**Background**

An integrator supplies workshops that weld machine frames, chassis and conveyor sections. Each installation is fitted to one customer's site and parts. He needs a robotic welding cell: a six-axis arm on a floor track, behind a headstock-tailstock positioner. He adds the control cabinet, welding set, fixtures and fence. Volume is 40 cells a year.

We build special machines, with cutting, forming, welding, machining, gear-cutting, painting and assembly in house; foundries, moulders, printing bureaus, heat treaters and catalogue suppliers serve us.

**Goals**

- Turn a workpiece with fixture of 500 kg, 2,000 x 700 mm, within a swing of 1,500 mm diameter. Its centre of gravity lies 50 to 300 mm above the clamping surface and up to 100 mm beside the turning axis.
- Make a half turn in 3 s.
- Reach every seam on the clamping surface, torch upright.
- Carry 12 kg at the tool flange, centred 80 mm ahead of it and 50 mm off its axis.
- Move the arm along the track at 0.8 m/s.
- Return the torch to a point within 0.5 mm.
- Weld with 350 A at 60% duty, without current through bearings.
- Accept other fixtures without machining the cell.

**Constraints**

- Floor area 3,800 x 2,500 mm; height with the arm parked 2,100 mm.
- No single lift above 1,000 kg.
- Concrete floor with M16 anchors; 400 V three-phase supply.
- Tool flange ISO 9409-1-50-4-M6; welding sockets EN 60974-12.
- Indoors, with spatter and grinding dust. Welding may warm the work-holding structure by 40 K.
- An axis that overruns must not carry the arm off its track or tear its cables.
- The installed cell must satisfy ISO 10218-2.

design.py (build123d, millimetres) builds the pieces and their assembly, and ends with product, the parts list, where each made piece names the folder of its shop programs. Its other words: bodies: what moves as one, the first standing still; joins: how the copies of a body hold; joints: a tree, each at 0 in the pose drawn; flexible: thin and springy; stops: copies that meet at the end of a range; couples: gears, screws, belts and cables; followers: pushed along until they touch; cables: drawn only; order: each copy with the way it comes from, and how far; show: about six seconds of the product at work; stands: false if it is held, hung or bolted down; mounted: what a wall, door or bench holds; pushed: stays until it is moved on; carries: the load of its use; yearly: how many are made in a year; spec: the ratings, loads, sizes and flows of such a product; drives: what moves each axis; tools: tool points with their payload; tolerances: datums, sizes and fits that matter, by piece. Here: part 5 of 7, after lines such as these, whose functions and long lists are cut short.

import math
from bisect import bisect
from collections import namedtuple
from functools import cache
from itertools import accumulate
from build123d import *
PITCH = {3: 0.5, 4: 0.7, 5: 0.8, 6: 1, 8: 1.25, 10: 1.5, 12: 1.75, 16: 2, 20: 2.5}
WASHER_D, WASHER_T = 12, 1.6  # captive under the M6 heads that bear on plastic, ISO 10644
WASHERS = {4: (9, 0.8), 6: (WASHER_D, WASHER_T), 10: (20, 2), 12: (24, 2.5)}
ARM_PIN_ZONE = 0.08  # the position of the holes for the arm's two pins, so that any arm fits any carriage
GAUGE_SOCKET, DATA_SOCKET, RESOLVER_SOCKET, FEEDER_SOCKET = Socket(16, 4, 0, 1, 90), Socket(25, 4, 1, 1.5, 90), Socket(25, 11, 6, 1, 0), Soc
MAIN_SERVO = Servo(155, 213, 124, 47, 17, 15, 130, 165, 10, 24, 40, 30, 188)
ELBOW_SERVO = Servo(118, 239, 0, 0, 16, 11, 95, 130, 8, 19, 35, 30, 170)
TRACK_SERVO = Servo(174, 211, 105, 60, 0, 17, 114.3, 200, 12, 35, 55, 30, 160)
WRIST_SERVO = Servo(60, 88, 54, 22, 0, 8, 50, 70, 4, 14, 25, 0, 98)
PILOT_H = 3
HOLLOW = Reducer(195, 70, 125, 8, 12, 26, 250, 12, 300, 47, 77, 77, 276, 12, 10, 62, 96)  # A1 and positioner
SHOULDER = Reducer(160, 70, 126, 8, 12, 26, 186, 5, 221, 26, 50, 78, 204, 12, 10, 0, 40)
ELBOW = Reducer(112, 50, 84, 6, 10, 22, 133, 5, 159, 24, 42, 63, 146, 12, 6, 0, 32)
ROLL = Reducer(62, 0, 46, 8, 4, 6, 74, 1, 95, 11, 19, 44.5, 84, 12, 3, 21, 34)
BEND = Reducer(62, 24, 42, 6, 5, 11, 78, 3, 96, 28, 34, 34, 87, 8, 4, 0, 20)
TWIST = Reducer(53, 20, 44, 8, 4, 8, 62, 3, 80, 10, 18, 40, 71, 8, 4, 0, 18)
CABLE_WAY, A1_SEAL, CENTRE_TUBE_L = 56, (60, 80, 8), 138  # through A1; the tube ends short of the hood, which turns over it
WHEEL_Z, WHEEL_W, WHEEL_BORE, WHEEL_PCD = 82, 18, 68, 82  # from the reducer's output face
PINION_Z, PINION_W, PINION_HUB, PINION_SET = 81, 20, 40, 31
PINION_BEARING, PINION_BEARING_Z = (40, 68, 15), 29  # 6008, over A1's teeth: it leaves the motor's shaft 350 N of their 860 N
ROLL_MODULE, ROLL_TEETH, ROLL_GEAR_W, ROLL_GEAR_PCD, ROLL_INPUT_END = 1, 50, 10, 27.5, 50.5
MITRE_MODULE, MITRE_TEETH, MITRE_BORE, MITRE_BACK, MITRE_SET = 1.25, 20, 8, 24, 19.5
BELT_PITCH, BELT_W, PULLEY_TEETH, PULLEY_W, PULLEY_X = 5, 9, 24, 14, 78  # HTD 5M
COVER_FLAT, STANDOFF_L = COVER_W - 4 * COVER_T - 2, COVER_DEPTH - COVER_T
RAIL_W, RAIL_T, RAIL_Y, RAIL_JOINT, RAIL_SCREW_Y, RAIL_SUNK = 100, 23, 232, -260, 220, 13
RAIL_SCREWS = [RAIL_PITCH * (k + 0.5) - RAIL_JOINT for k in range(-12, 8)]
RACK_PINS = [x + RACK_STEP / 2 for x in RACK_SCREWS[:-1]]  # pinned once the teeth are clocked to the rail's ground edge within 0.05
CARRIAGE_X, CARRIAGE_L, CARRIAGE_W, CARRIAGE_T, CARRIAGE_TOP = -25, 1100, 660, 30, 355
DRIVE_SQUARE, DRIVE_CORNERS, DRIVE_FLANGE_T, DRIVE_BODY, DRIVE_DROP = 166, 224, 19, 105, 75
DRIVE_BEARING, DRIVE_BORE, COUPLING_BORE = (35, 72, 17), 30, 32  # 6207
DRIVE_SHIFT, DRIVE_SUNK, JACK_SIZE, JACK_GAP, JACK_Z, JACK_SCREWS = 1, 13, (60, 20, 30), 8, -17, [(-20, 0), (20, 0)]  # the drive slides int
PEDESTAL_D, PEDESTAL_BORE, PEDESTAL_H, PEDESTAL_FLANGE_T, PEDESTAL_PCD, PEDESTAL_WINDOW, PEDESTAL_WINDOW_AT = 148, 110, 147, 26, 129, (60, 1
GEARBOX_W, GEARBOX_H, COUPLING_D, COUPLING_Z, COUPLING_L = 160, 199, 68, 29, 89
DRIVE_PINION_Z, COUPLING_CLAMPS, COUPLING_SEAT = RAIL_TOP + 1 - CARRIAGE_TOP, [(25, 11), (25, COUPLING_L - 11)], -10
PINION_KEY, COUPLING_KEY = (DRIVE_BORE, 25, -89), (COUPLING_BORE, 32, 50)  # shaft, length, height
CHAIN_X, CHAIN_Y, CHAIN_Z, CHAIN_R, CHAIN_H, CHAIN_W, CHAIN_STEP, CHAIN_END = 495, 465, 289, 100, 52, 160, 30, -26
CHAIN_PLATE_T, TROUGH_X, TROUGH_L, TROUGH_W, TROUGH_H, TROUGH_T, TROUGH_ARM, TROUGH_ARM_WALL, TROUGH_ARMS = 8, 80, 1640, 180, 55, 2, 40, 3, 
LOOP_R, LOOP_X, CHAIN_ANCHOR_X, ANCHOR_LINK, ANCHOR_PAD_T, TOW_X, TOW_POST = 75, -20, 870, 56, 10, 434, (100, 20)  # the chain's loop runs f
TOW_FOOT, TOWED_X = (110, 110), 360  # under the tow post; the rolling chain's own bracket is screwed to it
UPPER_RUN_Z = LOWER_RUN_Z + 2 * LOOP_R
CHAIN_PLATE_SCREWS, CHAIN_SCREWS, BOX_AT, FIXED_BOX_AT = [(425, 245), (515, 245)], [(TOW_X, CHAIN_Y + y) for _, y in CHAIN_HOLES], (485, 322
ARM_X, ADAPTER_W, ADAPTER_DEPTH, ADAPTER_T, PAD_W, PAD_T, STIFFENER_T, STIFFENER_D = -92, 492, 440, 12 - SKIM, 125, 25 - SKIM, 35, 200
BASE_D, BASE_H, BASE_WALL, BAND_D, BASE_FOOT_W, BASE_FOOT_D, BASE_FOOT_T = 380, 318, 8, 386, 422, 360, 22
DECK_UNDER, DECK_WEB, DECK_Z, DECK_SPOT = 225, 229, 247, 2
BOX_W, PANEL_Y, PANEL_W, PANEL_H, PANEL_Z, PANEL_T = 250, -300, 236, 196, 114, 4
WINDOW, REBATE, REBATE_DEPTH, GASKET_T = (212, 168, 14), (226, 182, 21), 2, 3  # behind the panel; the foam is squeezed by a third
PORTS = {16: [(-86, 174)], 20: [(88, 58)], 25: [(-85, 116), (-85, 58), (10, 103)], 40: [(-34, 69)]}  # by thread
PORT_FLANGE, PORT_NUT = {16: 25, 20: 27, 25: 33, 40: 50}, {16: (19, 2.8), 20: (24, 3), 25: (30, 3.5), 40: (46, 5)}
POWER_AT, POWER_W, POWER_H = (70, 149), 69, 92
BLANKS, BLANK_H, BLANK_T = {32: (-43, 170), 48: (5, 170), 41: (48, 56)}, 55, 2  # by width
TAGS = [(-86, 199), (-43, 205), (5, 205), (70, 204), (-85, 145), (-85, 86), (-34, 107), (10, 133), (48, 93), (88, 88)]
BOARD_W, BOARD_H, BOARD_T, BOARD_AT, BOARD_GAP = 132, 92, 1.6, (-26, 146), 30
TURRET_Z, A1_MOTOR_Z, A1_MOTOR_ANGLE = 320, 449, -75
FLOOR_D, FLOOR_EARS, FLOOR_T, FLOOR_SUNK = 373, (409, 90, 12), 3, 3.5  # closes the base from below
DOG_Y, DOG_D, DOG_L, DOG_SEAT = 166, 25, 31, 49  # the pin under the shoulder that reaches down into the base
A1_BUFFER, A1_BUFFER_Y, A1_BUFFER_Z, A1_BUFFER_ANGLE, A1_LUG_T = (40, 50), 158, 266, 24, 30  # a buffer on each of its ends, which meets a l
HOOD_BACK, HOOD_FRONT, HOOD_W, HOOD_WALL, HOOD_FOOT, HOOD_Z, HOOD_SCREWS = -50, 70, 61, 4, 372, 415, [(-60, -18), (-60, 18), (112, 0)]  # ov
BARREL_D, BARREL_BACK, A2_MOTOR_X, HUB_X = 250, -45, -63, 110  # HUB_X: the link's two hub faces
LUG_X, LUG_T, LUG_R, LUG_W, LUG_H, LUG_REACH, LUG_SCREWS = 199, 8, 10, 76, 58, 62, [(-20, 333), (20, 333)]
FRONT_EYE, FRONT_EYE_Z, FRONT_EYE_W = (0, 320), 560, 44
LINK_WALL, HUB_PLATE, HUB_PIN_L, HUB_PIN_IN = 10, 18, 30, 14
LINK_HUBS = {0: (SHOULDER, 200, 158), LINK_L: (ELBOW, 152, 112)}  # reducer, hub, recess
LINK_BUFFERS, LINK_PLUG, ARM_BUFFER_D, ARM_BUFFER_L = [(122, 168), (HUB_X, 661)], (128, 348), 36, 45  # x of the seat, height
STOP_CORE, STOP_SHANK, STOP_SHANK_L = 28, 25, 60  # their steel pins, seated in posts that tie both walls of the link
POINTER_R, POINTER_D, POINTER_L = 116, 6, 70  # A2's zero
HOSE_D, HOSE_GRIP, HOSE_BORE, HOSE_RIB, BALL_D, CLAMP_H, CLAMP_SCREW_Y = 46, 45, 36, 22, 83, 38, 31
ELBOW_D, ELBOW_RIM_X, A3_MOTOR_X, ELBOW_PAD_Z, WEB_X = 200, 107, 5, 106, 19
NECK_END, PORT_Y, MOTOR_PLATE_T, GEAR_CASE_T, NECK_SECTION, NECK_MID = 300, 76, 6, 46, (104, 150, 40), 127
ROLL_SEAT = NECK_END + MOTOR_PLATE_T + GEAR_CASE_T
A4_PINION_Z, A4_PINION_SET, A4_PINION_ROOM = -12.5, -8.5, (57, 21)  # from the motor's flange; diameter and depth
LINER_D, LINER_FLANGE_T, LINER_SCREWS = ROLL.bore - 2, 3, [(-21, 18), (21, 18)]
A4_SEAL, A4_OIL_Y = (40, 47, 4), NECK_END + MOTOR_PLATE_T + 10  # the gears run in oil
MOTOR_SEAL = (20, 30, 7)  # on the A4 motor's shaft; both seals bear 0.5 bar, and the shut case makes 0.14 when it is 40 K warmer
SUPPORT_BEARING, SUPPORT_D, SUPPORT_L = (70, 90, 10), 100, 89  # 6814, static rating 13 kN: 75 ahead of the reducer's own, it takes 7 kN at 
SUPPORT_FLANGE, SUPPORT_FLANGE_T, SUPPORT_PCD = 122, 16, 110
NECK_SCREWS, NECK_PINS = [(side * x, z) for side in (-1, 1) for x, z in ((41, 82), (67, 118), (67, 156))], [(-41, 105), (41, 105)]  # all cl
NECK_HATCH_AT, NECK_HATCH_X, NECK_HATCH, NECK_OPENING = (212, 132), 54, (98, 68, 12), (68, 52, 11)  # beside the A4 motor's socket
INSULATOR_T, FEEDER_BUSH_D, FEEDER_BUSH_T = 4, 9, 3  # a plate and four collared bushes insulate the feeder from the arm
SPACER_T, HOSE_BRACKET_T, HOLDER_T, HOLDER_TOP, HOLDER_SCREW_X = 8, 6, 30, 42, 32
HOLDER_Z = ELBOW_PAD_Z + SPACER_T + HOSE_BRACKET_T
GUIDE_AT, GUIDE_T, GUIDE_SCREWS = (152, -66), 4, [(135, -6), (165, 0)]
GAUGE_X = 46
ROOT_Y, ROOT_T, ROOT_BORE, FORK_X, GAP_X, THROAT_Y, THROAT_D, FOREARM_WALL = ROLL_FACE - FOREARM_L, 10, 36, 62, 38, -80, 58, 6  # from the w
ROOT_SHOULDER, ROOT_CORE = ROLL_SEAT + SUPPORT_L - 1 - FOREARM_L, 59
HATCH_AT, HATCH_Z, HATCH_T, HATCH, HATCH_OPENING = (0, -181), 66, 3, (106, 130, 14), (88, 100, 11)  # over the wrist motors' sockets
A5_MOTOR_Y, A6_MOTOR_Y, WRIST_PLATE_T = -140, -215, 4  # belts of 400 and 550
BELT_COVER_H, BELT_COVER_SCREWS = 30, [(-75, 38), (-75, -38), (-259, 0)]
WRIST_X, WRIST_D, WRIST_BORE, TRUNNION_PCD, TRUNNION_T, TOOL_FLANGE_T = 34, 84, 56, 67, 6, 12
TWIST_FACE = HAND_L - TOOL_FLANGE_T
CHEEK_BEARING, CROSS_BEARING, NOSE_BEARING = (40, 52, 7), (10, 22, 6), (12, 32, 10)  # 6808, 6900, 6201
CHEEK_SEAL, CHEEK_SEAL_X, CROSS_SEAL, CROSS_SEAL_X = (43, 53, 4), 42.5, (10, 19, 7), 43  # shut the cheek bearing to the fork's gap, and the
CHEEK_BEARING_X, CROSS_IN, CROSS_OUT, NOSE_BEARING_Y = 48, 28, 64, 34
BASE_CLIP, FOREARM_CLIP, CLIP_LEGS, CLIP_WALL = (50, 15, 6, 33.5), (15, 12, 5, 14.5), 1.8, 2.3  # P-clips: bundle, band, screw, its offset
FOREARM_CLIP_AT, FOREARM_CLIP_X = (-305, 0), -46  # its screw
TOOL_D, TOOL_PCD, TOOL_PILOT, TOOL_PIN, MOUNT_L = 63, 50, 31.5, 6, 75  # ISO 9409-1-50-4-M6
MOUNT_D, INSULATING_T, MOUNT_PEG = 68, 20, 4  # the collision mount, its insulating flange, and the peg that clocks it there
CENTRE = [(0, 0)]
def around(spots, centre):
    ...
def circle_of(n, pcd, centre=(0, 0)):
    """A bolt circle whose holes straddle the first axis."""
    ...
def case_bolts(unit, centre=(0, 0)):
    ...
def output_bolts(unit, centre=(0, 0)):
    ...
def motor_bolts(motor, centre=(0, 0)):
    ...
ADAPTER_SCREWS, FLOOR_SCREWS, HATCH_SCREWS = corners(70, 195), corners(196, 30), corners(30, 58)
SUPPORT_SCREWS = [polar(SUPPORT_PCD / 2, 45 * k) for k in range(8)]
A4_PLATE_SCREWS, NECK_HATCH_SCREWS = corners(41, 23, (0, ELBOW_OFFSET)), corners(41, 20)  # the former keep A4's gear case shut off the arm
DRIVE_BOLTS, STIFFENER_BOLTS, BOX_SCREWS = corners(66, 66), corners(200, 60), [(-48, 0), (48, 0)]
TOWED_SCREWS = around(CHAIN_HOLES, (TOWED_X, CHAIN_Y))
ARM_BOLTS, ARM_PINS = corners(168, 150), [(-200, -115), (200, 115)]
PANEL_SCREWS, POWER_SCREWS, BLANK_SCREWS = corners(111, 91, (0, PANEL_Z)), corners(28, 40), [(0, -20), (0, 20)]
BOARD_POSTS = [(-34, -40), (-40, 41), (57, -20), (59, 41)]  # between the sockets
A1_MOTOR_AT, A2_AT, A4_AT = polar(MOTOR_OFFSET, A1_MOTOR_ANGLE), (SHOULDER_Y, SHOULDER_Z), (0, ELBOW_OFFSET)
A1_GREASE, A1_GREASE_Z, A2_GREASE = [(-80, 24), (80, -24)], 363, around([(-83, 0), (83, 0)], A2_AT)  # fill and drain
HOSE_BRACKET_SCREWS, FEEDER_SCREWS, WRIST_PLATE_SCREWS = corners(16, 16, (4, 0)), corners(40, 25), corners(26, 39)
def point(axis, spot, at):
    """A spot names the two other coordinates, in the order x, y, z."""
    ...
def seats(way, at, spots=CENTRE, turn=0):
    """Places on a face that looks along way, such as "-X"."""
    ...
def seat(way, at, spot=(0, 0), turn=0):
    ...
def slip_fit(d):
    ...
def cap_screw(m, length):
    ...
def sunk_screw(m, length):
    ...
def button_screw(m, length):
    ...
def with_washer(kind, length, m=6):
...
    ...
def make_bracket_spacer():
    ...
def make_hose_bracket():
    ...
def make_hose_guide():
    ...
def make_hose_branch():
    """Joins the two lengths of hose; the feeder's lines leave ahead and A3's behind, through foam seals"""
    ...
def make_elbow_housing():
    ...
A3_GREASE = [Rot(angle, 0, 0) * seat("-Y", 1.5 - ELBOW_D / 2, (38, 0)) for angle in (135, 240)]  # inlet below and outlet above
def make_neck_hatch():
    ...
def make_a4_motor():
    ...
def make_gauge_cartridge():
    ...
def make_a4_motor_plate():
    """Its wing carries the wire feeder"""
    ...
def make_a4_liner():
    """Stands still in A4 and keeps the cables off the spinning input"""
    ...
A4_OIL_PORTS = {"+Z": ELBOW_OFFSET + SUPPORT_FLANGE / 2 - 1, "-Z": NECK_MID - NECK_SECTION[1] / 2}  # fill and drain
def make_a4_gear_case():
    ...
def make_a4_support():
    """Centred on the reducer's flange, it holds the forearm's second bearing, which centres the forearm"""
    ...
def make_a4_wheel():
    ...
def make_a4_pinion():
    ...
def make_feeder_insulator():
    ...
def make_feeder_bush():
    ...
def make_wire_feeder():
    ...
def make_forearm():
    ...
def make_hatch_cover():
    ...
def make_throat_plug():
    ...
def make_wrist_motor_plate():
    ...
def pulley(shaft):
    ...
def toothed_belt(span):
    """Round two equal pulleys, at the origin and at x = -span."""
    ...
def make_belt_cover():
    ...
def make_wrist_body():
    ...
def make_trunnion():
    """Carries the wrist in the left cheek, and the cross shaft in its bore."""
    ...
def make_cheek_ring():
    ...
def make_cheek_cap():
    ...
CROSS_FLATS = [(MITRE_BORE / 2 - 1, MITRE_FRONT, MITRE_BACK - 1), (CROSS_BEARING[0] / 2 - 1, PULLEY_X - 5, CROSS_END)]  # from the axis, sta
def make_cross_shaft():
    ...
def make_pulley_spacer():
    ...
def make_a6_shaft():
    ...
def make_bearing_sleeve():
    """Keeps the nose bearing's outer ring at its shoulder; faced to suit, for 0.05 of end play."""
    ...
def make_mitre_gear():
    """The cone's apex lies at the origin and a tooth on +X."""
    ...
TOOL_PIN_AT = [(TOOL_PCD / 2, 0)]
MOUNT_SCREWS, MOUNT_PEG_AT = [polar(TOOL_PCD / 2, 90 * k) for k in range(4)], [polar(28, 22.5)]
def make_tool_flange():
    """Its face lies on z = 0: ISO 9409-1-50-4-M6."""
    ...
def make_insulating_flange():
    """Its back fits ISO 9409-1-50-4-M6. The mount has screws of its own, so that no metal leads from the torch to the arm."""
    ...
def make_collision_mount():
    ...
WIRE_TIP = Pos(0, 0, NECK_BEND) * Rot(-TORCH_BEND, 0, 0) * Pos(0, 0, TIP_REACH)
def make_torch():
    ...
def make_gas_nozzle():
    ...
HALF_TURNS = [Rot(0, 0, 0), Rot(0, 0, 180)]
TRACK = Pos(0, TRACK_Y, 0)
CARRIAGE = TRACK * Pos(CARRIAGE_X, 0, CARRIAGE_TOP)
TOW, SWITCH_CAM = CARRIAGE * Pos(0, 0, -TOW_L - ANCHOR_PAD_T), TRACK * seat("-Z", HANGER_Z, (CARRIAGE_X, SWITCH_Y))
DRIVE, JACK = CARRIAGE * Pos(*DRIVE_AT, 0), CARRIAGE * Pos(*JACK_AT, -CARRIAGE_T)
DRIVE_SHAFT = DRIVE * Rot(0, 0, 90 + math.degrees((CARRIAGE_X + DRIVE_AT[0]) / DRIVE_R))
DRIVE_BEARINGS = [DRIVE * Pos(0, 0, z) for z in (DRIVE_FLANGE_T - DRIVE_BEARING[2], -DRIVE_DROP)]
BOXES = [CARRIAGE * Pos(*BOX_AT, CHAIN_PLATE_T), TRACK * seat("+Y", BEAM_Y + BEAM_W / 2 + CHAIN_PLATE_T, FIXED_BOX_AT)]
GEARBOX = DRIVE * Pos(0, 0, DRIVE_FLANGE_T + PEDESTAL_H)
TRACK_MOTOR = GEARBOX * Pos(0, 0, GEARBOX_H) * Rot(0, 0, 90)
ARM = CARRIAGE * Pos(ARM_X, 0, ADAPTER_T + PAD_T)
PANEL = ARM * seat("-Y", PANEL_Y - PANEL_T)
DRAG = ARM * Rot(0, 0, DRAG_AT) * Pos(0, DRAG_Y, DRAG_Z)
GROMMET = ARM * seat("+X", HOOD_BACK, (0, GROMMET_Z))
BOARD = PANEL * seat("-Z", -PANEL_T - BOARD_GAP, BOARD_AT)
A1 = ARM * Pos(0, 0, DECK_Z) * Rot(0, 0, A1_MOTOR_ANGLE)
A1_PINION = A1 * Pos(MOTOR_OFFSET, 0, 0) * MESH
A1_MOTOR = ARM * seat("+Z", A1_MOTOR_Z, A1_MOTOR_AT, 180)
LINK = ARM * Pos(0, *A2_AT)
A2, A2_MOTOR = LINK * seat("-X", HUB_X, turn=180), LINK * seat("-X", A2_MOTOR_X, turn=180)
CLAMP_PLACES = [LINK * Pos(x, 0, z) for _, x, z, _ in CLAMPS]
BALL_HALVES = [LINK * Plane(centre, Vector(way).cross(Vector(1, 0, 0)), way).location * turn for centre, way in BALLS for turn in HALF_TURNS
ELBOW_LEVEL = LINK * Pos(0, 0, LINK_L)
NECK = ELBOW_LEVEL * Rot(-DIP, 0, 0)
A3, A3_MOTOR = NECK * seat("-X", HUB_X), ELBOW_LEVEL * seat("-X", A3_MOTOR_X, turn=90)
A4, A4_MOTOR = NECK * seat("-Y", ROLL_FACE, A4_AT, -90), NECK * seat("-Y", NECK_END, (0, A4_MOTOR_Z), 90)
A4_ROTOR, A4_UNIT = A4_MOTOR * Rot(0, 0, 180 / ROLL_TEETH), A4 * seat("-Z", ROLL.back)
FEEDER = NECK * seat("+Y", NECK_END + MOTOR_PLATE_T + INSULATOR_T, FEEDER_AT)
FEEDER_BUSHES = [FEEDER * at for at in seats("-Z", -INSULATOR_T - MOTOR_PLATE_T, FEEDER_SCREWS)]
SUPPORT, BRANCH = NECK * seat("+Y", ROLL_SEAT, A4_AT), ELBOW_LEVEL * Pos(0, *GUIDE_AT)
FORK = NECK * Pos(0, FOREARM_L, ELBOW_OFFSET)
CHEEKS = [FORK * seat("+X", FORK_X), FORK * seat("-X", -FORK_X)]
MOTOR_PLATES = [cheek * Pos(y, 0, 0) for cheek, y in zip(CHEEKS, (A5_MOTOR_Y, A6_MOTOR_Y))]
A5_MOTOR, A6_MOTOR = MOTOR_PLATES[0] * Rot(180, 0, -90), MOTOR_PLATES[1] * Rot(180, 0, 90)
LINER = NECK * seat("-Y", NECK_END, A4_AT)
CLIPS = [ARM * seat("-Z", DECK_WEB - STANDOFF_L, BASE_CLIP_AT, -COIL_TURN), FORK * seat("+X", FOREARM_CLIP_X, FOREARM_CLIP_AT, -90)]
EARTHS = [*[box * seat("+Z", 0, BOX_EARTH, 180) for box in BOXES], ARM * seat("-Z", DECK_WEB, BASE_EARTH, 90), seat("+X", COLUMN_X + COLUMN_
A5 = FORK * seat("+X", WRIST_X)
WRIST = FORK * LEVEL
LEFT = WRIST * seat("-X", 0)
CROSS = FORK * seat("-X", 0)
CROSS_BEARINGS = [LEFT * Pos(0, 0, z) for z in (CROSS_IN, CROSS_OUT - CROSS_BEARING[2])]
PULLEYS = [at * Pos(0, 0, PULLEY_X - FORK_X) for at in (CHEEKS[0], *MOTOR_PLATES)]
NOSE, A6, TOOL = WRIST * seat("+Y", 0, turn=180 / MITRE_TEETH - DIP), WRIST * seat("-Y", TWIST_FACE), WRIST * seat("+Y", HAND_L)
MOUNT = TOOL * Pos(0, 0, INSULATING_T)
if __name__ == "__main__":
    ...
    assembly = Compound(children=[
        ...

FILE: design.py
        *[ARM * Pos(0, 0, -PAD_T / 2) * turn * Rot(over, 0, 0) * make_arm_pad() for turn in HALF_TURNS for over in (0, 180)],  # Arm pad
        CARRIAGE * make_chain_plate(),  # Chain plate-1
        *[CARRIAGE * at * cap_screw(8, 25) for at in seats("+Z", CHAIN_PLATE_T, CHAIN_PLATE_SCREWS)],  # Chain plate screw
        CARRIAGE * Pos(TOW_X, CHAIN_Y, 0) * Rot(0, 90, 0) * make_tow_post(),  # Tow post-1
        TOW * make_tow_foot(),  # Tow foot-1
        TRACK * Pos(CARRIAGE_X + CHAIN_X, CHAIN_Y, CHAIN_Z) * make_chain_bend(),  # Chain bend-1
        TRACK * Pos(CARRIAGE_X + TOWED_X, CHAIN_Y, UPPER_RUN_Z) * make_cable_chain(),  # Cable chain-1
        *[end * at * cap_screw(6, 25) for end, side, z, spots in ((CARRIAGE, "+Z", CHAIN_PLATE_T + 8, CHAIN_SCREWS), (TOW, "-Z", -8, TOWED_SCREWS)) for at in seats(side, z, spots)],  # Chain screw
        *[TOW * at * cap_screw(6, 30) for at in seats("-Z", -8, CHAIN_SCREWS)],  # Tow foot screw
        BOXES[1] * Pos(0, 0, -CHAIN_PLATE_T) * make_box_plate(),  # Box plate-1
        *[at * make_junction_box() for at in BOXES],  # Junction box
        *[box * at * cap_screw(6, 10) for box in BOXES for at in seats("+Z", 4, BOX_SCREWS)],  # Junction box screw
        *[at * make_earth_lug() for at in EARTHS],  # Earth lug
        *[at * Pos(0, 0, 1) * cap_screw(6, 8) for at in EARTHS],  # Earth screw
        # track drive
        DRIVE * make_drive_housing(),  # Drive housing-1
        *[DRIVE * at * with_washer(cap_screw, 35, 10) for at in seats("-Z", DRIVE_SUNK - WASHERS[10][1] - CARRIAGE_T, DRIVE_BOLTS)],  # Drive housing screw
        JACK * make_jack_block(),  # Jack block-1
        *[JACK * at * cap_screw(8, 45) for at in seats("-Z", -JACK_SIZE[2], JACK_SCREWS)],  # Jack block screw
        DRIVE * seat("-Y", -slip_fit(DRIVE_BODY) / 2 - 40, (0, JACK_Z - CARRIAGE_T)) * set_screw(10, 40),  # Jack screw-1
        JACK * seat("-Y", -JACK_SIZE[1] / 2, (0, JACK_Z)) * hex_nut(10, 16, 8.4),  # Jack nut-1
        *[at * outer_ring(DRIVE_BEARING) for at in DRIVE_BEARINGS],  # Drive bearing outer
        *[at * inner_ring(DRIVE_BEARING) for at in DRIVE_BEARINGS],  # Drive bearing inner
        DRIVE_SHAFT * make_drive_shaft(),  # Drive shaft-1
        DRIVE * Pos(0, 0, DRIVE_BEARING[2] - DRIVE_DROP) * make_drive_spacer(),  # Drive spacer-1
        DRIVE_SHAFT * key_seat(*PINION_KEY) * parallel_key(*PINION_KEY[:2]),  # Pinion key-1
        DRIVE_SHAFT * key_seat(*COUPLING_KEY) * parallel_key(*COUPLING_KEY[:2]),  # Coupling key-1
        DRIVE_SHAFT * Pos(0, 0, DRIVE_PINION_Z) * make_track_pinion(),  # Track pinion-1
        DRIVE_SHAFT * Pos(0, 0, DRIVE_PINION_Z - 4) * make_pinion_washer(),  # Pinion washer-1
        DRIVE_SHAFT * seat("-Z", DRIVE_PINION_Z - 4) * cap_screw(10, 20),  # Track pinion screw-1
        DRIVE_SHAFT * Pos(0, 0, COUPLING_Z) * make_coupling(),  # Coupling-1
        *[DRIVE_SHAFT * Pos(0, 0, COUPLING_Z) * at * cap_screw(8, 25) for at in seats("-X", COUPLING_SEAT, COUPLING_CLAMPS)],  # Coupling screw
        DRIVE * Pos(0, 0, DRIVE_FLANGE_T) * make_pedestal(),  # Pedestal-1
        *[DRIVE * at * cap_screw(8, 25) for at in seats("-Z", 9, circle_of(4, PEDESTAL_PCD))],  # Pedestal screw
        GEARBOX * make_gearbox_case(),  # Gearbox case-1
        DRIVE_SHAFT * Pos(0, 0, DRIVE_FLANGE_T + PEDESTAL_H) * make_gearbox_output(),  # Gearbox output-1
        GEARBOX * Rot(0, 0, 90) * make_gearbox_input(),  # Gearbox input-1
        *[GEARBOX * at * sunk_screw(10, 40) for at in seats("-Z", -PEDESTAL_FLANGE_T, DRIVE_BOLTS)],  # Gearbox screw
        TRACK_MOTOR * servo_case(TRACK_SERVO),  # Track motor-1
        TRACK_MOTOR * servo_rotor(TRACK_SERVO),  # Track rotor-1
        *[TRACK_MOTOR * at * cap_screw(12, 35) for at in seats("+Z", TRACK_SERVO.flange, motor_bolts(TRACK_SERVO))],  # Track motor screw
        # arm: base
        ARM * make_base(),  # Base-1
        *[ARM * at * ring(17, 30, 3) for at in seats("+Z", BASE_FOOT_T, ARM_BOLTS)],  # Arm washer
        *[ARM * at * make_arm_bolt() for at in seats("+Z", BASE_FOOT_T + 3, ARM_BOLTS)],  # Arm bolt
        *[ARM * at * make_arm_dowel() for at in seats("+Z", 0, ARM_PINS)],  # Arm dowel
        ARM * seat("-Z", FLOOR_SUNK) * make_base_floor(),  # Base floor-1
        *[ARM * at * sunk_screw(4, 12) for at in seats("-Z", FLOOR_SUNK - FLOOR_T, FLOOR_SCREWS)],  # Floor screw
        DRAG * make_drag_stop(),  # Drag stop-1
        *[DRAG * at * buffer(*A1_BUFFER, 10, 16) for at in DRAG_ENDS],  # A1 buffer
        ARM * Pos(0, 0, DECK_UNDER) * make_centre_tube(),  # Centre tube-1
        CLIPS[0] * Pos(0, 0, -STANDOFF_L) * make_cover_standoff(),  # Clip post-1
        CLIPS[0] * p_clip(*BASE_CLIP),  # Base clip-1
        CLIPS[0] * Pos(0, 0, CLIP_LEGS) * button_screw(6, 12),  # Base clip screw-1
        PANEL * Pos(0, 0, -PANEL_T - REBATE_DEPTH) * make_panel_gasket(),  # Panel gasket-1
        PANEL * make_connector_panel(),  # Connector panel-1
        *[PANEL * at * button_screw(5, 12) for at in seats("+Z", 0, PANEL_SCREWS)],  # Panel screw
        PANEL * Pos(*POWER_AT, 0) * make_power_socket(),  # Power socket-1
        *[PANEL * at * button_screw(4, 8) for at in seats("+Z", 4, around(POWER_SCREWS, POWER_AT))],  # Power socket screw
        PANEL * Pos(*PORTS[16][0], 0) * panel_socket(GAUGE_SOCKET),  # Mastering socket-1
        PANEL * seat("-Z", -PANEL_T, PORTS[16][0]) * socket_nut(16),  # Mastering socket nut-1
        PANEL * Pos(*PORTS[20][0], 0) * make_gas_socket(),  # Gas socket-1
        PANEL * seat("-Z", -PANEL_T, PORTS[20][0]) * socket_nut(20),  # Gas socket nut-1
        PANEL * Pos(*PORTS[25][0], 0) * panel_socket(RESOLVER_SOCKET),  # Resolver socket-1
        PANEL * Pos(*PORTS[25][1], 0) * panel_socket(DATA_SOCKET),  # Data socket-1
        *[PANEL * at * socket_nut(25) for at in seats("-Z", -PANEL_T, PORTS[25])],  # Data socket nut
        PANEL * Pos(*PORTS[25][2], 0) * panel_socket(FEEDER_SOCKET),  # Feeder socket-1
        PANEL * Pos(*BLANKS[32], 0) * make_narrow_blank(),  # Narrow blank-1
        PANEL * Pos(*BLANKS[41], 0) * make_middle_blank(),  # Middle blank-1
        PANEL * Pos(*BLANKS[48], 0) * make_wide_blank(),  # Wide blank-1
        *[PANEL * at * button_screw(3, 6) for spot in BLANKS.values() for at in seats("+Z", BLANK_T, around(BLANK_SCREWS, spot))],  # Blank screw
        *[PANEL * at * make_port_tag() for at in seats("+Z", 0, TAGS)],  # Port tag
        *[PANEL * at * make_board_standoff() for at in seats("-Z", -PANEL_T, around(BOARD_POSTS, BOARD_AT))],  # Board standoff
        BOARD * make_resolver_board(),  # Resolver board-1
        *[PANEL * at * cap_screw(3, 6) for at in seats("-Z", -PANEL_T - BOARD_GAP - BOARD_T, around(BOARD_POSTS, BOARD_AT))],  # Board screw
        # A1
        ARM * Pos(0, 0, DECK_Z) * reducer_output(HOLLOW),  # A1 reducer output-1
        *[ARM * at * cap_screw(12, 40) for at in seats("-Z", DECK_UNDER + DECK_SPOT, output_bolts(HOLLOW))],  # A1 output screw
        A1 * reducer_case(HOLLOW),  # A1 reducer case-1
        A1 * make_hollow_input(),  # A1 reducer input-1
        *[A1 * at * cap_screw(6, 20) for at in seats("+Z", WHEEL_Z + WHEEL_W - 7, circle_of(6, WHEEL_PCD))],  # A1 gear screw
        *[A1 * at * cap_screw(10, 45) for at in seats("-Z", HOLLOW.front, case_bolts(HOLLOW))],  # A1 case screw
        ARM * make_rotating_column(),  # Rotating column-1
        ARM * seat("-Z", A1_SEAL_Z) * shaft_seal(*A1_SEAL),  # A1 seal-1
        A1_MOTOR * servo_case(MAIN_SERVO),  # A1 motor-1
        A1_PINION * Pos(0, 0, A1_MOTOR_Z - DECK_Z) * servo_rotor(MAIN_SERVO),  # A1 rotor-1
        A1_PINION * Pos(0, 0, PINION_Z) * make_a1_pinion(),  # A1 pinion-1
        A1_PINION * Pos(0, 0, PINION_Z + PINION_BEARING_Z) * inner_ring(PINION_BEARING),  # Pinion bearing inner-1
        A1_PINION * Pos(0, 0, PINION_Z + PINION_BEARING_Z) * outer_ring(PINION_BEARING),  # Pinion bearing outer-1
        A1_PINION * seat("-Z", PINION_Z + 9) * cap_screw(8, 90),  # A1 pinion screw-1
        *[A1_MOTOR * at * cap_screw(10, 30) for at in seats("+Z", MAIN_SERVO.flange, motor_bolts(MAIN_SERVO))],  # A1 motor screw
        *[ARM * at * set_screw(10, 10) for at in seats("+Z", A1_GREASE_Z, A1_GREASE)],  # A1 grease plug
        ARM * make_harness_hood(),  # Harness hood-1
        GROMMET * make_hood_grommet(),  # Hood grommet-1
        *[ARM * at * with_washer(cap_screw, 20) for at in seats("+Z", HOOD_FOOT + WASHER_T, HOOD_SCREWS)],  # Hood screw
        *[ARM * turn * Pos(LUG_X, 0, TURRET_Z) * make_lifting_lug() for turn in HALF_TURNS],  # Lifting lug
        *[ARM * turn * at * sunk_screw(8, 20) for turn in HALF_TURNS for at in seats("+X", LUG_X + LUG_T, LUG_SCREWS)],  # Lug screw
        ARM * seat("+Z", FRONT_EYE_Z, FRONT_EYE) * make_eye_bolt(),  # Arm eye bolt-1
        ARM * Pos(0, DOG_Y, TURRET_Z) * make_a1_dog(),  # A1 dog-1
        # A2
        A2 * reducer_case(SHOULDER),  # A2 reducer case-1
        A2 * reducer_output(SHOULDER),  # A2 reducer output-1
        A2 * input_gear(SHOULDER, MAIN_SERVO, A2_MOTOR_X),  # A2 reducer input-1
        *[A2 * at * cap_screw(10, 40) for at in seats("-Z", SHOULDER.front, case_bolts(SHOULDER))],  # A2 case screw
        A2_MOTOR * servo_case(MAIN_SERVO),  # A2 motor-1
        A2_MOTOR * servo_rotor(MAIN_SERVO),  # A2 rotor-1
        *[A2_MOTOR * at * cap_screw(10, 30) for at in seats("+Z", MAIN_SERVO.flange, motor_bolts(MAIN_SERVO))],  # A2 motor screw
        *[ARM * at * screw_plug(10) for at in seats("-X", BARREL_BACK, A2_GREASE)],  # A2 grease plug
        ARM * seat("+X", A2_SEAT_X - 11, POINTER_AT) * dowel(POINTER_D, POINTER_L),  # A2 pointer-1
        LINK * make_link(),  # Link-1
        *[LINK * at * ring(13, 24, 2.5) for at in seats("+X", HUB_FLOOR, output_bolts(SHOULDER))],  # A2 washer
        *[LINK * at * cap_screw(12, 40) for at in seats("+X", HUB_FLOOR + 2.5, output_bolts(SHOULDER))],  # A2 output screw
        A2 * pin_seat(SHOULDER, 0) * dowel(SHOULDER.out_m, HUB_PIN_L),  # A2 dowel-1
        A2 * pin_seat(SHOULDER, 1) * diamond_pin(SHOULDER.out_m),  # A2 diamond pin-1
        LINK * make_shoulder_cap(),  # Shoulder cap-1
        LINK * make_elbow_cap(),  # Elbow cap-1
        *[LINK * at * cap_screw(5, 16) for z in LINK_HUBS for at in seats("+X", HUB_FLOOR + 8, cap_posts(z))],  # Cap screw
        *[LINK * seat("-X", x, (0, z)) * make_arm_buffer() for x, z in LINK_BUFFERS],  # Arm buffer
        *[LINK * seat("-X", x, (0, z)) * ring(STOP_CORE, ARM_BUFFER_D, ARM_BUFFER_L) for x, z in LINK_BUFFERS],  # Buffer sleeve
        LINK * seat("-X", LINK_PLUG[0], (0, LINK_PLUG[1])) * screw_plug(16),  # Core plug-1
        LINK * corrugated(LINK_HOSE),  # Link hose-1
        CLAMP_PLACES[0] * make_lower_saddle(),  # Lower saddle-1
        CLAMP_PLACES[0] * make_lower_strap(),  # Lower strap-1
        CLAMP_PLACES[1] * make_upper_saddle(),  # Upper saddle-1
        CLAMP_PLACES[1] * make_upper_strap(),  # Upper strap-1
        *[CLAMP_PLACES[k] * at * with_washer(cap_screw, 55) for k in (0, 1) for at in seats("+X", clamp_seat(k), clamp_screws(0))],  # Clamp screw
        *[at * make_ball_half() for at in BALL_HALVES],  # Ball half
        *[at * seat("-X", -6, (CLAMP_SCREW_Y, 0)) * cap_screw(4, 16) for at in BALL_HALVES],  # Ball screw
        *[at * seat("-X", -6, (-CLAMP_SCREW_Y, 0)) * hex_nut(4, 7, 3.2) for at in BALL_HALVES],  # Ball nut
        # A3
        ELBOW_LEVEL * seat("-X", HUB_X) * reducer_output(ELBOW),  # A3 reducer output-1
        *[ELBOW_LEVEL * at * ring(10.5, 20, 2) for at in seats("+X", HUB_FLOOR, output_bolts(ELBOW))],  # A3 washer
        *[ELBOW_LEVEL * at * cap_screw(10, 35) for at in seats("+X", HUB_FLOOR + 2, output_bolts(ELBOW))],  # A3 output screw
        ELBOW_LEVEL * seat("-X", HUB_X) * pin_seat(ELBOW, 0) * dowel(ELBOW.out_m, HUB_PIN_L),  # A3 dowel-1
        ELBOW_LEVEL * seat("-X", HUB_X) * pin_seat(ELBOW, 1) * diamond_pin(ELBOW.out_m),  # A3 diamond pin-1
        A3 * reducer_case(ELBOW),  # A3 reducer case-1
        ELBOW_LEVEL * seat("-X", HUB_X, turn=90) * input_gear(ELBOW, ELBOW_SERVO, A3_MOTOR_X),  # A3 reducer input-1
        *[A3 * at * cap_screw(6, 30) for at in seats("-Z", ELBOW.front, case_bolts(ELBOW))],  # A3 case screw
        NECK * make_elbow_housing(),  # Elbow housing-1
        A3_MOTOR * servo_case(ELBOW_SERVO),  # A3 motor-1
        A3_MOTOR * servo_rotor(ELBOW_SERVO),  # A3 rotor-1
        *[A3_MOTOR * at * cap_screw(8, 25) for at in seats("+Z", ELBOW_SERVO.flange, motor_bolts(ELBOW_SERVO))],  # A3 motor screw
        *[ELBOW_LEVEL * at * set_screw(10, 10) for at in A3_GREASE],  # A3 grease plug
        ELBOW_LEVEL * seat("-Z", 1 - ELBOW_D / 2, (GAUGE_X, 0)) * make_gauge_cartridge(),  # Gauge cartridge-1
        ELBOW_LEVEL * Pos(0, 0, ELBOW_PAD_Z) * make_bracket_spacer(),  # Bracket spacer-1
        ELBOW_LEVEL * Pos(0, 0, ELBOW_PAD_Z + SPACER_T) * make_hose_bracket(),  # Hose bracket-1
        *[ELBOW_LEVEL * at * sunk_screw(6, 25) for at in seats("+Z", HOLDER_Z, HOSE_BRACKET_SCREWS)],  # Hose bracket screw
        ELBOW_LEVEL * make_middle_holder(),  # Middle holder-1
        ELBOW_LEVEL * make_middle_holder_top(),  # Middle holder top-1
        ELBOW_LEVEL * make_outer_holder(),  # Outer holder-1
        ELBOW_LEVEL * make_outer_holder_top(),  # Outer holder top-1
        *[ELBOW_LEVEL * at * with_washer(cap_screw, 70) for k in (0, 1) for at in seats("+Z", HOLDER_SEAT, holder_screws(k))],  # Holder screw
        ELBOW_LEVEL * seat("+X", -WEB_X - GUIDE_T) * make_hose_guide(),  # Hose guide-1
        *[ELBOW_LEVEL * at * button_screw(6, 16) for at in seats("-X", -WEB_X - GUIDE_T, GUIDE_SCREWS)],  # Hose guide screw
        ELBOW_LEVEL * corrugated(ELBOW_HOSE),  # Elbow hose-1
        BRANCH * make_hose_branch(),  # Hose branch-1
        # A4
        NECK * seat("-Y", NECK_END + MOTOR_PLATE_T) * make_a4_motor_plate(),  # A4 motor plate-1
        *[NECK * at * dowel(5, 24) for at in seats("+Y", NECK_END - 9, NECK_PINS)],  # Neck dowel
        LINER * make_a4_liner(),  # A4 liner-1
        *[LINER * at * button_screw(3, 8) for at in seats("+Z", LINER_FLANGE_T, LINER_SCREWS)],  # Liner screw
        A4_MOTOR * make_a4_motor(),  # A4 motor-1
        A4_MOTOR * seat("-Z", MOTOR_SEAL[2] - PILOT_H) * shaft_seal(*MOTOR_SEAL),  # A4 motor seal-1
        A4_ROTOR * servo_rotor(WRIST_SERVO),  # A4 rotor-1
        *[A4_MOTOR * at * cap_screw(4, 12) for at in seats("+Z", WRIST_SERVO.flange, motor_bolts(WRIST_SERVO))],  # A4 motor screw
        A4_ROTOR * make_a4_pinion(),  # A4 pinion-1
        A4_ROTOR * seat("+Y", WRIST_SERVO.shaft / 2 + 6, (0, A4_PINION_SET)) * set_screw(4, 6),  # A4 pinion screw-1
        NECK * make_a4_gear_case(),  # A4 gear case-1
        *[NECK * at * cap_screw(5, 50) for at in seats("+Y", ROLL_SEAT - 12, NECK_SCREWS)],  # Gear case screw
        *[NECK * at * sunk_screw(5, 16) for at in seats("-Y", NECK_END, A4_PLATE_SCREWS)],  # A4 plate screw
        NECK * seat("+X", NECK_HATCH_X, NECK_HATCH_AT) * make_neck_hatch(),  # Neck hatch-1
        *[NECK * at * button_screw(4, 12) for at in seats("+X", NECK_HATCH_X + HATCH_T, around(NECK_HATCH_SCREWS, NECK_HATCH_AT))],  # Neck hatch screw
        NECK * seat("+Y", NECK_END + MOTOR_PLATE_T - A4_SEAL[2], A4_AT) * shaft_seal(*A4_SEAL),  # A4 seal-1
        *[NECK * seat(side, z, (0, A4_OIL_Y)) * set_screw(10, 10) for side, z in A4_OIL_PORTS.items()],  # A4 oil plug
        A4_UNIT * Rot(0, 0, 180 / ROLL.n) * make_roll_case(),  # A4 reducer case-1
        A4_UNIT * Rot(0, 0, 180 / ROLL.out_n) * make_roll_output(),  # A4 reducer output-1
        A4_UNIT * Rot(0, 0, 180 / len(ROLL_INPUTS)) * make_roll_input(),  # A4 reducer input-1
        A4 * Pos(0, 0, ROLL_INPUT_END) * make_a4_wheel(),  # A4 wheel-1
        *[A4 * at * cap_screw(3, 12) for at in seats("+Z", ROLL_INPUT_END + ROLL_GEAR_W - 2, circle_of(6, ROLL_GEAR_PCD))],  # A4 wheel screw
        *[A4 * at * cap_screw(3, 16) for at in seats("-Z", ROLL.front, case_bolts(ROLL))],  # A4 case screw
        SUPPORT * make_a4_support(),  # A4 support-1
        *[SUPPORT * at * cap_screw(5, 30) for at in seats("+Z", SUPPORT_FLANGE_T, SUPPORT_SCREWS)],  # Support screw
        FORK * seat("-Y", ROOT_SHOULDER) * inner_ring(SUPPORT_BEARING),  # Support bearing inner-1
        FORK * seat("-Y", ROOT_SHOULDER) * outer_ring(SUPPORT_BEARING),  # Support bearing outer-1
        FEEDER * make_wire_feeder(),  # Wire feeder-1

        FEEDER * Pos(0, 0, -INSULATOR_T) * make_feeder_insulator(),  # Feeder insulator-1
        *[at * make_feeder_bush() for at in FEEDER_BUSHES],  # Feeder bush
        *[at * Pos(0, 0, FEEDER_BUSH_T + WASHER_T) * with_washer(cap_screw, 25) for at in FEEDER_BUSHES],  # Feeder screw
        FORK * make_forearm(),  # Forearm-1
        *[FORK * at * with_washer(cap_screw, 16, 4) for at in seats("+Y", ROOT_Y + ROOT_T + WASHERS[4][1], output_bolts(ROLL))],  # A4 output screw
        FORK * Pos(*HATCH_AT, HATCH_Z) * make_hatch_cover(),  # Hatch cover-1
        *[FORK * at * button_screw(4, 12) for at in seats("+Z", HATCH_Z + HATCH_T, around(HATCH_SCREWS, HATCH_AT))],  # Hatch screw
        CLIPS[1] * p_clip(*FOREARM_CLIP),  # Forearm clip-1
        CLIPS[1] * Pos(0, 0, CLIP_LEGS) * hex_nut(5, 8, 4.7),  # Forearm clip nut-1
        FORK * seat("-X", -FORK_X, FOREARM_CLIP_AT) * button_screw(5, 25),  # Forearm clip screw-1
        FORK * seat("+Y", THROAT_Y + 1) * make_throat_plug(),  # Throat plug-1
        # A5
        *[at * make_wrist_motor_plate() for at in MOTOR_PLATES],  # Wrist motor plate
        *[plate * at * cap_screw(4, 12) for plate in MOTOR_PLATES for at in seats("+Z", WRIST_PLATE_T, WRIST_PLATE_SCREWS)],  # Motor plate screw
        A5_MOTOR * servo_case(WRIST_SERVO),  # A5 motor-1
        MOTOR_PLATES[0] * Rot(180, 0, 0) * servo_rotor(WRIST_SERVO),  # A5 rotor-1
        *[motor * at * cap_screw(4, 12) for motor in (A5_MOTOR, A6_MOTOR) for at in seats("+Z", WRIST_SERVO.flange, motor_bolts(WRIST_SERVO))],  # Wrist motor screw
        *[at * pulley(WRIST_SERVO.shaft) for at in PULLEYS],  # Pulley
        *[at * seat("+Y", WRIST_SERVO.shaft / 2 + 6) * set_screw(4, 6) for at in PULLEYS],  # Pulley screw
        FORK * seat("+X", PULLEY_X) * toothed_belt(-A5_MOTOR_Y),  # A5 belt-1
        A5 * reducer_case(BEND),  # A5 reducer case-1
        WRIST * seat("+X", WRIST_X) * reducer_output(BEND),  # A5 reducer output-1
        A5 * make_bend_input(),  # A5 reducer input-1
        *[cheek * at * cap_screw(4, 16) for cheek in CHEEKS for at in seats("+Z", 6, case_bolts(BEND))],  # Cheek screw
        WRIST * make_wrist_body(),  # Wrist body-1
        *[WRIST * Rot(over, 0, 0) * Pos(0, 0, WRIST_D / 2 - 1) * set_screw(10, 10) for over in (0, 180)],  # Wrist grease plug
        *[WRIST * at * cap_screw(5, 16) for at in seats("-X", WRIST_X - 8, output_bolts(BEND))],  # A5 output screw
        LEFT * make_trunnion(),  # Trunnion-1
        *[LEFT * at * cap_screw(4, 16) for at in seats("+Z", WRIST_X + TRUNNION_T, circle_of(4, TRUNNION_PCD))],  # Trunnion screw
        LEFT * Pos(0, 0, CHEEK_BEARING_X) * inner_ring(CHEEK_BEARING),  # Cheek bearing inner-1
        LEFT * Pos(0, 0, CHEEK_BEARING_X) * outer_ring(CHEEK_BEARING),  # Cheek bearing outer-1
        LEFT * Pos(0, 0, CHEEK_BEARING_X + CHEEK_BEARING[2]) * make_cheek_ring(),  # Cheek ring-1
        FORK * seat("-X", 0) * make_cheek_cap(),  # Cheek cap-1
        CROSS * Pos(0, 0, CHEEK_SEAL_X) * shaft_seal(*CHEEK_SEAL),  # Cheek seal-1
        LEFT * seat("-Z", CROSS_SEAL_X) * shaft_seal(*CROSS_SEAL),  # Cross seal-1
        *[at * make_belt_cover() for at in CHEEKS],  # Belt cover
        *[cheek * at * cap_screw(4, 25) for cheek in CHEEKS for at in seats("+Z", 17, BELT_COVER_SCREWS)],  # Belt cover screw
        # A6 and torch
        A6_MOTOR * servo_case(WRIST_SERVO),  # A6 motor-1
        MOTOR_PLATES[1] * Rot(180, 0, 0) * servo_rotor(WRIST_SERVO),  # A6 rotor-1
        FORK * seat("-X", -PULLEY_X) * toothed_belt(-A6_MOTOR_Y),  # A6 belt-1
        CROSS * make_cross_shaft(),  # Cross shaft-1
        *[at * inner_ring(CROSS_BEARING) for at in CROSS_BEARINGS],  # Cross bearing inner
        *[at * outer_ring(CROSS_BEARING) for at in CROSS_BEARINGS],  # Cross bearing outer
        CROSS * Pos(0, 0, CROSS_OUT) * make_pulley_spacer(),  # Pulley spacer-1
        CROSS * Pos(0, 0, PULLEY_X) * Rot(0, 0, -90) * pulley(CROSS_BEARING[0]),  # Cross pulley-1
        CROSS * seat("+X", CROSS_FLATS[1][0] + 8, (0, PULLEY_X)) * set_screw(4, 8),  # Cross pulley screw-1
        *[at * make_mitre_gear() for at in (CROSS, NOSE)],  # Mitre gear
        *[at * seat("+X", CROSS_FLATS[0][0] + 6, (0, MITRE_SET)) * set_screw(4, 6) for at in (CROSS, NOSE)],  # Mitre gear screw
        NOSE * make_a6_shaft(),  # A6 shaft-1
        NOSE * Pos(0, 0, NOSE_BEARING_Y) * inner_ring(NOSE_BEARING),  # Nose bearing inner-1
        NOSE * Pos(0, 0, NOSE_BEARING_Y) * outer_ring(NOSE_BEARING),  # Nose bearing outer-1
        NOSE * Pos(0, 0, NOSE_BEARING_Y + NOSE_BEARING[2]) * make_bearing_sleeve(),  # Bearing sleeve-1
        A6 * reducer_case(TWIST),  # A6 reducer case-1
        A6 * reducer_output(TWIST),  # A6 reducer output-1
        NOSE * seat("-Z", TWIST_FACE) * make_twist_input(),  # A6 reducer input-1
        *[A6 * at * cap_screw(4, 16) for at in seats("-Z", TWIST.front, case_bolts(TWIST))],  # A6 case screw
        TOOL * make_tool_flange(),  # Tool flange-1
        *[TOOL * at * cap_screw(4, 12) for at in seats("+Z", -6, output_bolts(TWIST))],  # A6 output screw
        TOOL * Pos(*TOOL_PIN_AT[0], -6) * dowel(6, 12),  # Tool dowel-1
        TOOL * make_insulating_flange(),  # Insulating flange-1
        *[TOOL * at * cap_screw(6, 20) for at in seats("+Z", INSULATING_T / 2, circle_of(4, TOOL_PCD))],  # Insulating flange screw
        MOUNT * make_collision_mount(),  # Collision mount-1
        *[MOUNT * at * cap_screw(6, 20) for at in seats("+Z", 11, MOUNT_SCREWS)],  # Mount screw
        MOUNT * make_torch(),  # Torch-1
        MOUNT * WIRE_TIP * make_gas_nozzle(),  # Gas nozzle-1
    ])


# ================================================================ product
STEEL, SHEET, C45, ALLOY, IRON = "mild steel S235", "steel DC01", "steel C45", "alloy steel 42CrMo4", "ductile iron"
ALUMINIUM, CAST_ALUMINIUM, NYLON = "aluminium 6061-T6", "aluminium A356", "PA12"  # the A356 castings are solution treated and aged to T6 before they are machined
LIGHT, GREY, DARK, GREEN, YELLOW = "#8c8c8c paint", "#707070 paint", "#2a2a2a paint", "#007000 paint", "#787800 paint"
MOULDED, BRIGHT, BLACKENED = "#8c8c8c plastic", "bright steel", "blackened steel"
FITTED = "24 V brake, resolver, thermal protector, oil-sealed shaft"
HEAD_MOTOR_NAME, A1_MOTOR_NAME, A2_MOTOR_NAME = (f"AC servo motor 155, 400 V 3 kW, 10 N m, up to 4500 rpm, {FITTED} ({axis})" for axis in ("positioner", "A1", "A2"))
A3_MOTOR_NAME = f"AC servo motor 118, 400 V 1.3 kW, 4.2 N m, up to 4500 rpm, {FITTED}"
TRACK_MOTOR_NAME = f"AC servo motor 174, 400 V 3 kW, 9.5 N m, 3000 rpm, {FITTED}"
A4_MOTOR_NAME, A5_MOTOR_NAME, A6_MOTOR_NAME = (f"AC servo motor 60, 400 V 400 W, 0.64 N m, 6000 rpm, {FITTED} ({axis})" for axis in ("A4", "A5", "A6"))
HEAD_REDUCER, A1_REDUCER = (f"hollow cycloidal reducer, 35 to 1, 1200 N m, bore 62, sealed, with main bearings ({axis})" for axis in ("positioner", "A1"))
A2_REDUCER = "two-stage cycloidal reducer, 141 to 1, 1225 N m, sealed, with main bearings, input gear and two dowel holes"
A3_REDUCER = "two-stage cycloidal reducer, 121 to 1, 412 N m, sealed, with main bearings, input gear and two dowel holes"
A4_REDUCER = "strain wave reducer, hollow unit 20, 80 to 1, 34 N m, bore 21"
A5_REDUCER = "strain wave reducer, flat unit 20 with input shaft and crossed roller bearing, 80 to 1, 34 N m"
A6_REDUCER = "strain wave reducer, unit 17 with crossed roller bearing, 50 to 1, 16 N m"
GEARBOX_NAME = "planetary gearbox 160, 10 to 1, 300 N m"
BRUSH_NAME, TORCH_NAME = "earthing brush 200 A, 40 x 20 x 25, in an insulated cartridge holder with pigtails and coil spring, 42 free", "MIG robot torch 350 A, gas-cooled, 22 degree neck"
COUNT = {"Bed tube": 2, "Bed tie": 4, "Bed cap": 4, "Bed foot": 4, "Bed rib": 4, "Bed pad": 2, "Column foot": 2, "Column bolt": 8, "Column dowel": 4,
         "Column side": 4, "Tail wall": 2, "Column lid": 2, "Eye boss": 4, "Eye bolt": 4, "Centre gear": 2, "Head gear screw": 6, "Head grease plug": 2,
         "Head reducer screw": 12, "Head motor screw": 4, "Cover standoff": 4, "Cover screw": 4, "Welding socket": 2, "Welding socket nut": 2, "Brush holder": 2,
         "Brush": 2, "Brush screw": 4, "Tail housing": 2, "Tail housing screw": 12, "Tail bearing outer": 2, "Tail bearing inner": 2, "Tail cap screw": 4,
         "Tail faceplate screw": 8, "Head faceplate screw": 8, "Ring screw": 6, "Bracket back": 2, "Bracket sole": 2, "Gusset": 4, "Bracket screw": 8,
         "Bracket dowel": 4, "Frame side": 2, "Frame end": 2, "Frame tie": 2, "Frame end pad": 2, "Frame strip": 2, "Frame screw": 8, "Track beam": 2,
         "Beam cap": 4, "Track tie": 4, "Track foot": 8, "Rail seat": 4, "Trough arm": 3, "Long rail": 2, "Short rail": 2, "Rail screw": 2 * len(RAIL_SCREWS), "Rack screw": 9,
         "Rack dowel": len(RACK_PINS), "End stop": 4, "Stop screw": 16, "Track buffer": 4, "Buffer nut": 4, "Switch tab": 4, "Limit switch": 4, "Switch nut": 4, "Left roller block": 2,
         "Right roller block": 2, "Roller": 4, "Under roller": 4, "Side roller": 4, "Under roller screw": 4, "Side roller screw": 4, "Block cover": 4,
         "Block cover screw": 24, "Wiper": 4, "Wiper screw": 8, "Block screw": 8, "Stiffener screw": 4, "Arm pad": 4, "Chain plate screw": 2, "Chain screw": 4,
         "Junction box": 2, "Junction box screw": 4, "Earth lug": 4, "Earth screw": 4, "Drive housing screw": 4, "Drive bearing outer": 2,
         "Drive bearing inner": 2, "Coupling screw": 2, "Pedestal screw": 4, "Gearbox screw": 4, "Track motor screw": 4, "Arm washer": 4, "Arm bolt": 4,
         "Arm dowel": 2, "Panel screw": 4, "Power socket screw": 4, "Data socket nut": 3, "Blank screw": 6, "Port tag": 10,
         "Board standoff": 4, "Board screw": 4, "A1 output screw": 8, "A1 gear screw": 6, "A1 case screw": 12, "A1 motor screw": 4, "A1 grease plug": 2,
         "Lifting lug": 2, "Lug screw": 4, "A2 case screw": 12, "A2 motor screw": 4, "A2 grease plug": 2, "A2 washer": 8, "A2 output screw": 8, "Cap screw": 4,
         "Arm buffer": 2, "Clamp screw": 4, "Ball half": 4, "Ball screw": 4, "Ball nut": 4, "A3 washer": 6, "A3 output screw": 6, "A3 case screw": 12,
         "A3 motor screw": 4, "A3 grease plug": 2, "Hose bracket screw": 4, "Holder screw": 4, "Hose guide screw": 2, "Neck dowel": 2, "Liner screw": 2, "A4 motor screw": 4,
         "Gear case screw": 6, "A4 wheel screw": 6, "A4 case screw": 12, "Feeder screw": 4, "A4 output screw": 8, "Wrist motor plate": 2, "Motor plate screw": 8,
         "Wrist motor screw": 8, "Pulley": 3, "Pulley screw": 3, "Cheek screw": 16, "A5 output screw": 6, "Trunnion screw": 4, "Belt cover": 2,
         "Belt cover screw": 6, "Cross bearing inner": 2, "Cross bearing outer": 2, "Mitre gear": 2, "Mitre gear screw": 2, "A6 case screw": 8,
         "A6 output screw": 8, "Mount screw": 4, "Column shim": 8, "Inspection screw": 4, "Bond lug": 2, "Bond screw": 2, "Anchor screw": 2,
         "Block dowel": 8, "Adapter screw": 4, "Jack block screw": 2, "Floor screw": 4, "Hood screw": 3, "A4 oil plug": 2, "Support screw": 8, "Hatch screw": 4,
         "Wrist grease plug": 2, "Tow foot screw": 2, "Switch cam screw": 4, "Brush spring": 2, "A1 buffer": 2, "Buffer sleeve": 2,
         "Neck hatch screw": 4, "A4 plate screw": 4, "Feeder bush": 4, "Insulating flange screw": 4}


def made(folder, material, finish, **more):
    return {"folder": folder, "material": material, "finish": finish, **more}


def bought(name, grams, finish=BRIGHT, material="steel", threads=()):
    return {"bought": name, "grams": grams, "finish": finish, "material": material, "threads": list(threads)}


def male(d, start, end, pitch=None):
    return {"male": True, "d": d, "pitch": pitch or PITCH[d], "from": [0, 0, start], "to": [0, 0, end]}


def female(d, start, end, spots=CENTRE, axis="Z", pitch=None):
    return [{"male": False, "d": d, "pitch": pitch or PITCH[d], "from": point(axis, s, start), "to": point(axis, s, end)} for s in spots]


def output_threads(unit):
    return female(unit.out_m, 0, unit.deep, output_bolts(unit))


def arm_pin_holes(level, spots):
    """Drilled and reamed through the bushes of one jig."""
    return {"features": [{"at": point("Z", s, level), "size": "H7", "position": ARM_PIN_ZONE} for s in spots]}


def socket(kind, use):
    return bought(f"round panel socket M{kind.thread}x1.5, {kind.outer + kind.inner} poles, keyed, {use}", 3 * kind.thread, "#303030 paint", "brass", [male(kind.thread, 0, -14, 1.5)])


def lock_nut(thread):
    flats, height = PORT_NUT[thread]
    return bought(f"back nut of a panel socket, M{thread}x1.5", round(flats * height / 17), "nickel", "brass", female(thread, 0, height, pitch=1.5))


def plug(m):
    return bought(f"collared screw plug M{m}, hexagon socket", m, "black steel", threads=[male(m, 0, -8)])


def washered(head, length, m=6, grade="8.8"):
    thread = male(m, min(2 * m + 10 - length, -WASHERS[m][1]), -length)
    return bought(f"{head} head screw M{m}x{length} with captive washer, class {grade}", round(m * m * (2.5 * m + length) / 180, 1), "black steel", threads=[thread])


def conduit(grams):
    return {**bought("corrugated polyurethane conduit 46 x 36, cut to length", grams, "#989898 plastic", "TPU"), "flexible": True}


def belt(span):
    length = 2 * span + PULLEY_TEETH * BELT_PITCH
    return {**bought(f"timing belt round-tooth 5 mm, 9 wide, endless, {length} long, {length // BELT_PITCH} teeth", length / 32, "black rubber", "rubber"), "flexible": True}


def copies(*names):
    """Every copy of the pieces named; a copy or a group stands for itself."""
    return [copy for name in names for copy in ([name] if name[0] == "@" or "-" in name else [f"{name}-{k + 1}" for k in range(COUNT.get(name, 1))])]


def share(name, k, parts=2):
    """The k-th equal share of a piece's copies."""
    size = COUNT[name] // parts
    return copies(name)[k * size:(k + 1) * size]


def joined(names, others, how="weld"):
    """The copies are dealt out evenly to the others."""
    names, others = (copies(n) if isinstance(n, str) else n for n in (names, others))
    return [[name, others[k * len(others) // len(names)], how] for k, name in enumerate(names)]


def way(at, x=0, y=0, z=1):
    return list((at * Pos(x, y, z)).position - at.position)


def spot(at, x=0, y=0, z=0):
    return list((at * Pos(x, y, z)).position)


def put(names, side=None, travel=100):
    step = {"put": copies(*([names] if isinstance(names, str) else names))}
    return {**step, "from": side, "travel": travel} if side else step


def group(name, *steps):
    return {"group": name, "steps": list(steps)}


def unit(prefix):
    return [f"{prefix} {part}" for part in ("case", "output", "input")]


def hinge(name, on, moves, at, travel=None):
    return {"name": name, "type": "hinge", "on": on, "moves": moves, "at": spot(at), "axis": way(at), **({"range": travel} if travel else {})}


def geared(follows, drive, ratio, prefix):
    return {"follows": follows, "drive": drive, "ratio": ratio, "between": [f"{prefix} input-1", f"{prefix} output-1"], "unit": True}


def driven(joint, motor, rated, peak, speed, **more):
    return {"joint": joint, "by": [f"{motor} motor-1", f"{motor} rotor-1"], "rated": rated, "peak": peak, "speed": speed, "brake": True, **more}


TAPER_PLUG = bought("taper screw plug M10, hexagon socket", 5, LIGHT, threads=[male(10, 0, -10)])
STEEL_STANDOFF = bought("steel spacer bolt M6 x 60, male and female, 10 across flats", 39, "zinc steel", threads=[male(6, 0, -10), *female(6, STANDOFF_L, STANDOFF_L - 14)])
UP, DOWN, EAST, WEST, NORTH, SOUTH = [0, 0, 1], [0, 0, -1], [1, 0, 0], [-1, 0, 0], [0, 1, 0], [0, -1, 0]
AHEAD, BEHIND = way(NECK, 0, 1, 0), way(NECK, 0, -1, 0)
WALLS = ["Tail wall-1", "Tail wall-2", "Head front wall-1", "Head back wall-1"]

# Welds are MAG fillets. Inner rings, tail hub and track pinion are pressed on cold; the centre tube is chilled and set in the bare base.
# The coupling and the split hose fittings clamp.
# Outer rings slide in H7 seats, and are kept there by shoulders, caps and their inner rings; that of A4's support has retaining compound.
# Screws, set screws and roller studs get thread locker; the flanges and threads of the gear rooms, the blanks, the sockets, the base's floor,
# the hood and the hatches are bedded in sealant. Neither holds a piece, so neither is listed
JOINS = [
    *joined("Bed tie", "Bed tube-1"), *joined("Bed tie", "Bed tube-2"), *joined("Bed pad", "Bed tube-1"), *joined("Bed pad", "Bed tube-2"),
    *joined("Bed cap", ["Bed tube-1", "Bed tube-2", "Bed tube-2", "Bed tube-1"]), *joined("Bed foot", "Bed tube"), *joined("Bed rib", "Bed tube"), *joined("Bed rib", "Bed foot"),
    *joined("Column side", "Column foot"), *joined("Column side", "Column lid"), *joined(WALLS, "Column foot"), *joined(WALLS, "Column lid"),
    *joined(WALLS, copies("Column side")[::2]), *joined(WALLS, copies("Column side")[1::2]), *joined("Eye boss", "Column lid"), *joined("Reducer seat", "Head front wall"),
    *joined("Bracket back", "Bracket sole"), *joined("Gusset", "Bracket back"), *joined("Gusset", "Bracket sole"),
    *[join for side in copies("Frame side") for cross in ("Frame end", "Frame tie") for join in joined(cross, side)], *joined("Frame end pad", "Frame end"), *joined("Frame strip", "Frame side"),
    *joined("Track tie", "Track beam-1"), *joined("Track tie", "Track beam-2"), *joined("Track foot", "Track beam"), *joined("Rail seat", "Track beam"),
    *joined("Beam cap", ["Track beam-1", "Track beam-2", "Track beam-2", "Track beam-1"]), *joined("Trough arm", "Track beam-1"), *joined("Trough arm", "Trough"),
    *joined("Box plate", "Track beam-1"), *joined("Switch tab", "Track beam-1"), *joined("Arm pad", "Adapter plate"), *joined("Anchor pad", "Trough"),
    *joined("Track pinion", "Drive shaft", "press"), *joined("Coupling", "Drive shaft", "clamp"), *joined("Coupling", "Gearbox output", "clamp"),
    *joined("Pinion bearing inner", "A1 pinion", "press"), *joined("Support bearing inner", "Forearm", "press"), *joined("A4 seal", "A4 motor plate", "press"),
    *joined("Block dowel", [f"{hand} roller block-{k}" for k in (1, 2) for hand in ("Left", "Right")], "press"), *joined("A2 pointer", "Rotating column", "press"),
    *joined("Support bearing outer", "A4 support", "glue"), *joined("Hood grommet", "Harness hood", "snap"), *joined("Hose branch", "Elbow hose", "clamp"),
    *joined("Tail bearing inner", "Tail shaft", "press"), *joined("Tail hub", "Tail shaft", "press"), *joined("Tail seal", "Tail housing-1", "press"),
    *joined("Drive bearing inner", "Drive shaft", "press"), *joined("Cheek bearing inner", "Trunnion", "press"), *joined("Cross bearing inner", "Cross shaft", "press"),
    *joined("Nose bearing inner", "A6 shaft", "press"), *joined("Centre tube", "Base", "press"), *joined("A1 seal", "Rotating column", "press"),
    *joined("Throat plug", "Forearm", "snap"), *joined("Cheek ring", "Trunnion", "snap"), *joined("Neck dowel", "A4 motor plate", "press"),
    *joined(copies("Arm buffer", "A2 dowel", "A2 diamond pin", "A3 dowel", "A3 diamond pin"), "Link", "press"), *joined("Buffer sleeve", "Arm buffer", "glue"), *joined("A1 dog", "Rotating column", "press"),
    *joined("Cheek seal", "Cheek cap", "press"), *joined("Cross seal", "Trunnion", "press"), *joined("A4 motor seal", "A4 motor", "press"),
    *joined("Column dowel", "Bed pad", "press"), *joined("Bracket dowel", ["Tail faceplate-1", "Head faceplate-1"], "press"),
    *joined("Rack dowel", ["Long rail-1" if x < -RAIL_JOINT else "Short rail-1" for x in RACK_PINS], "press"),
    *joined("Arm dowel", ["Arm pad-3", "Arm pad-1"], "press"), *joined("Tool dowel", "Tool flange", "press"), *joined("Port tag", "Connector panel", "glue"),
    *joined(copies("Lower strap", "Upper strap"), "Link hose", "clamp"),  # each pair of ball halves clamps it too
    *joined(copies("Middle holder top", "Outer holder top"), "Elbow hose", "clamp"),
]

TRACK_ORDER = [
    put("Track tie"), put("Track beam-1", NORTH), put("Track beam-2", SOUTH), put(share("Beam cap", 0), EAST), put(share("Beam cap", 1), WEST),
    put(share("Track foot", 0), NORTH, 250), put(share("Track foot", 1), SOUTH, 250), *[put(copies("Rail seat")[k::2], UP) for k in (0, 1)],
    put(["Trough arm", "Box plate", "Switch tab"], NORTH), put("Trough", NORTH, 200),
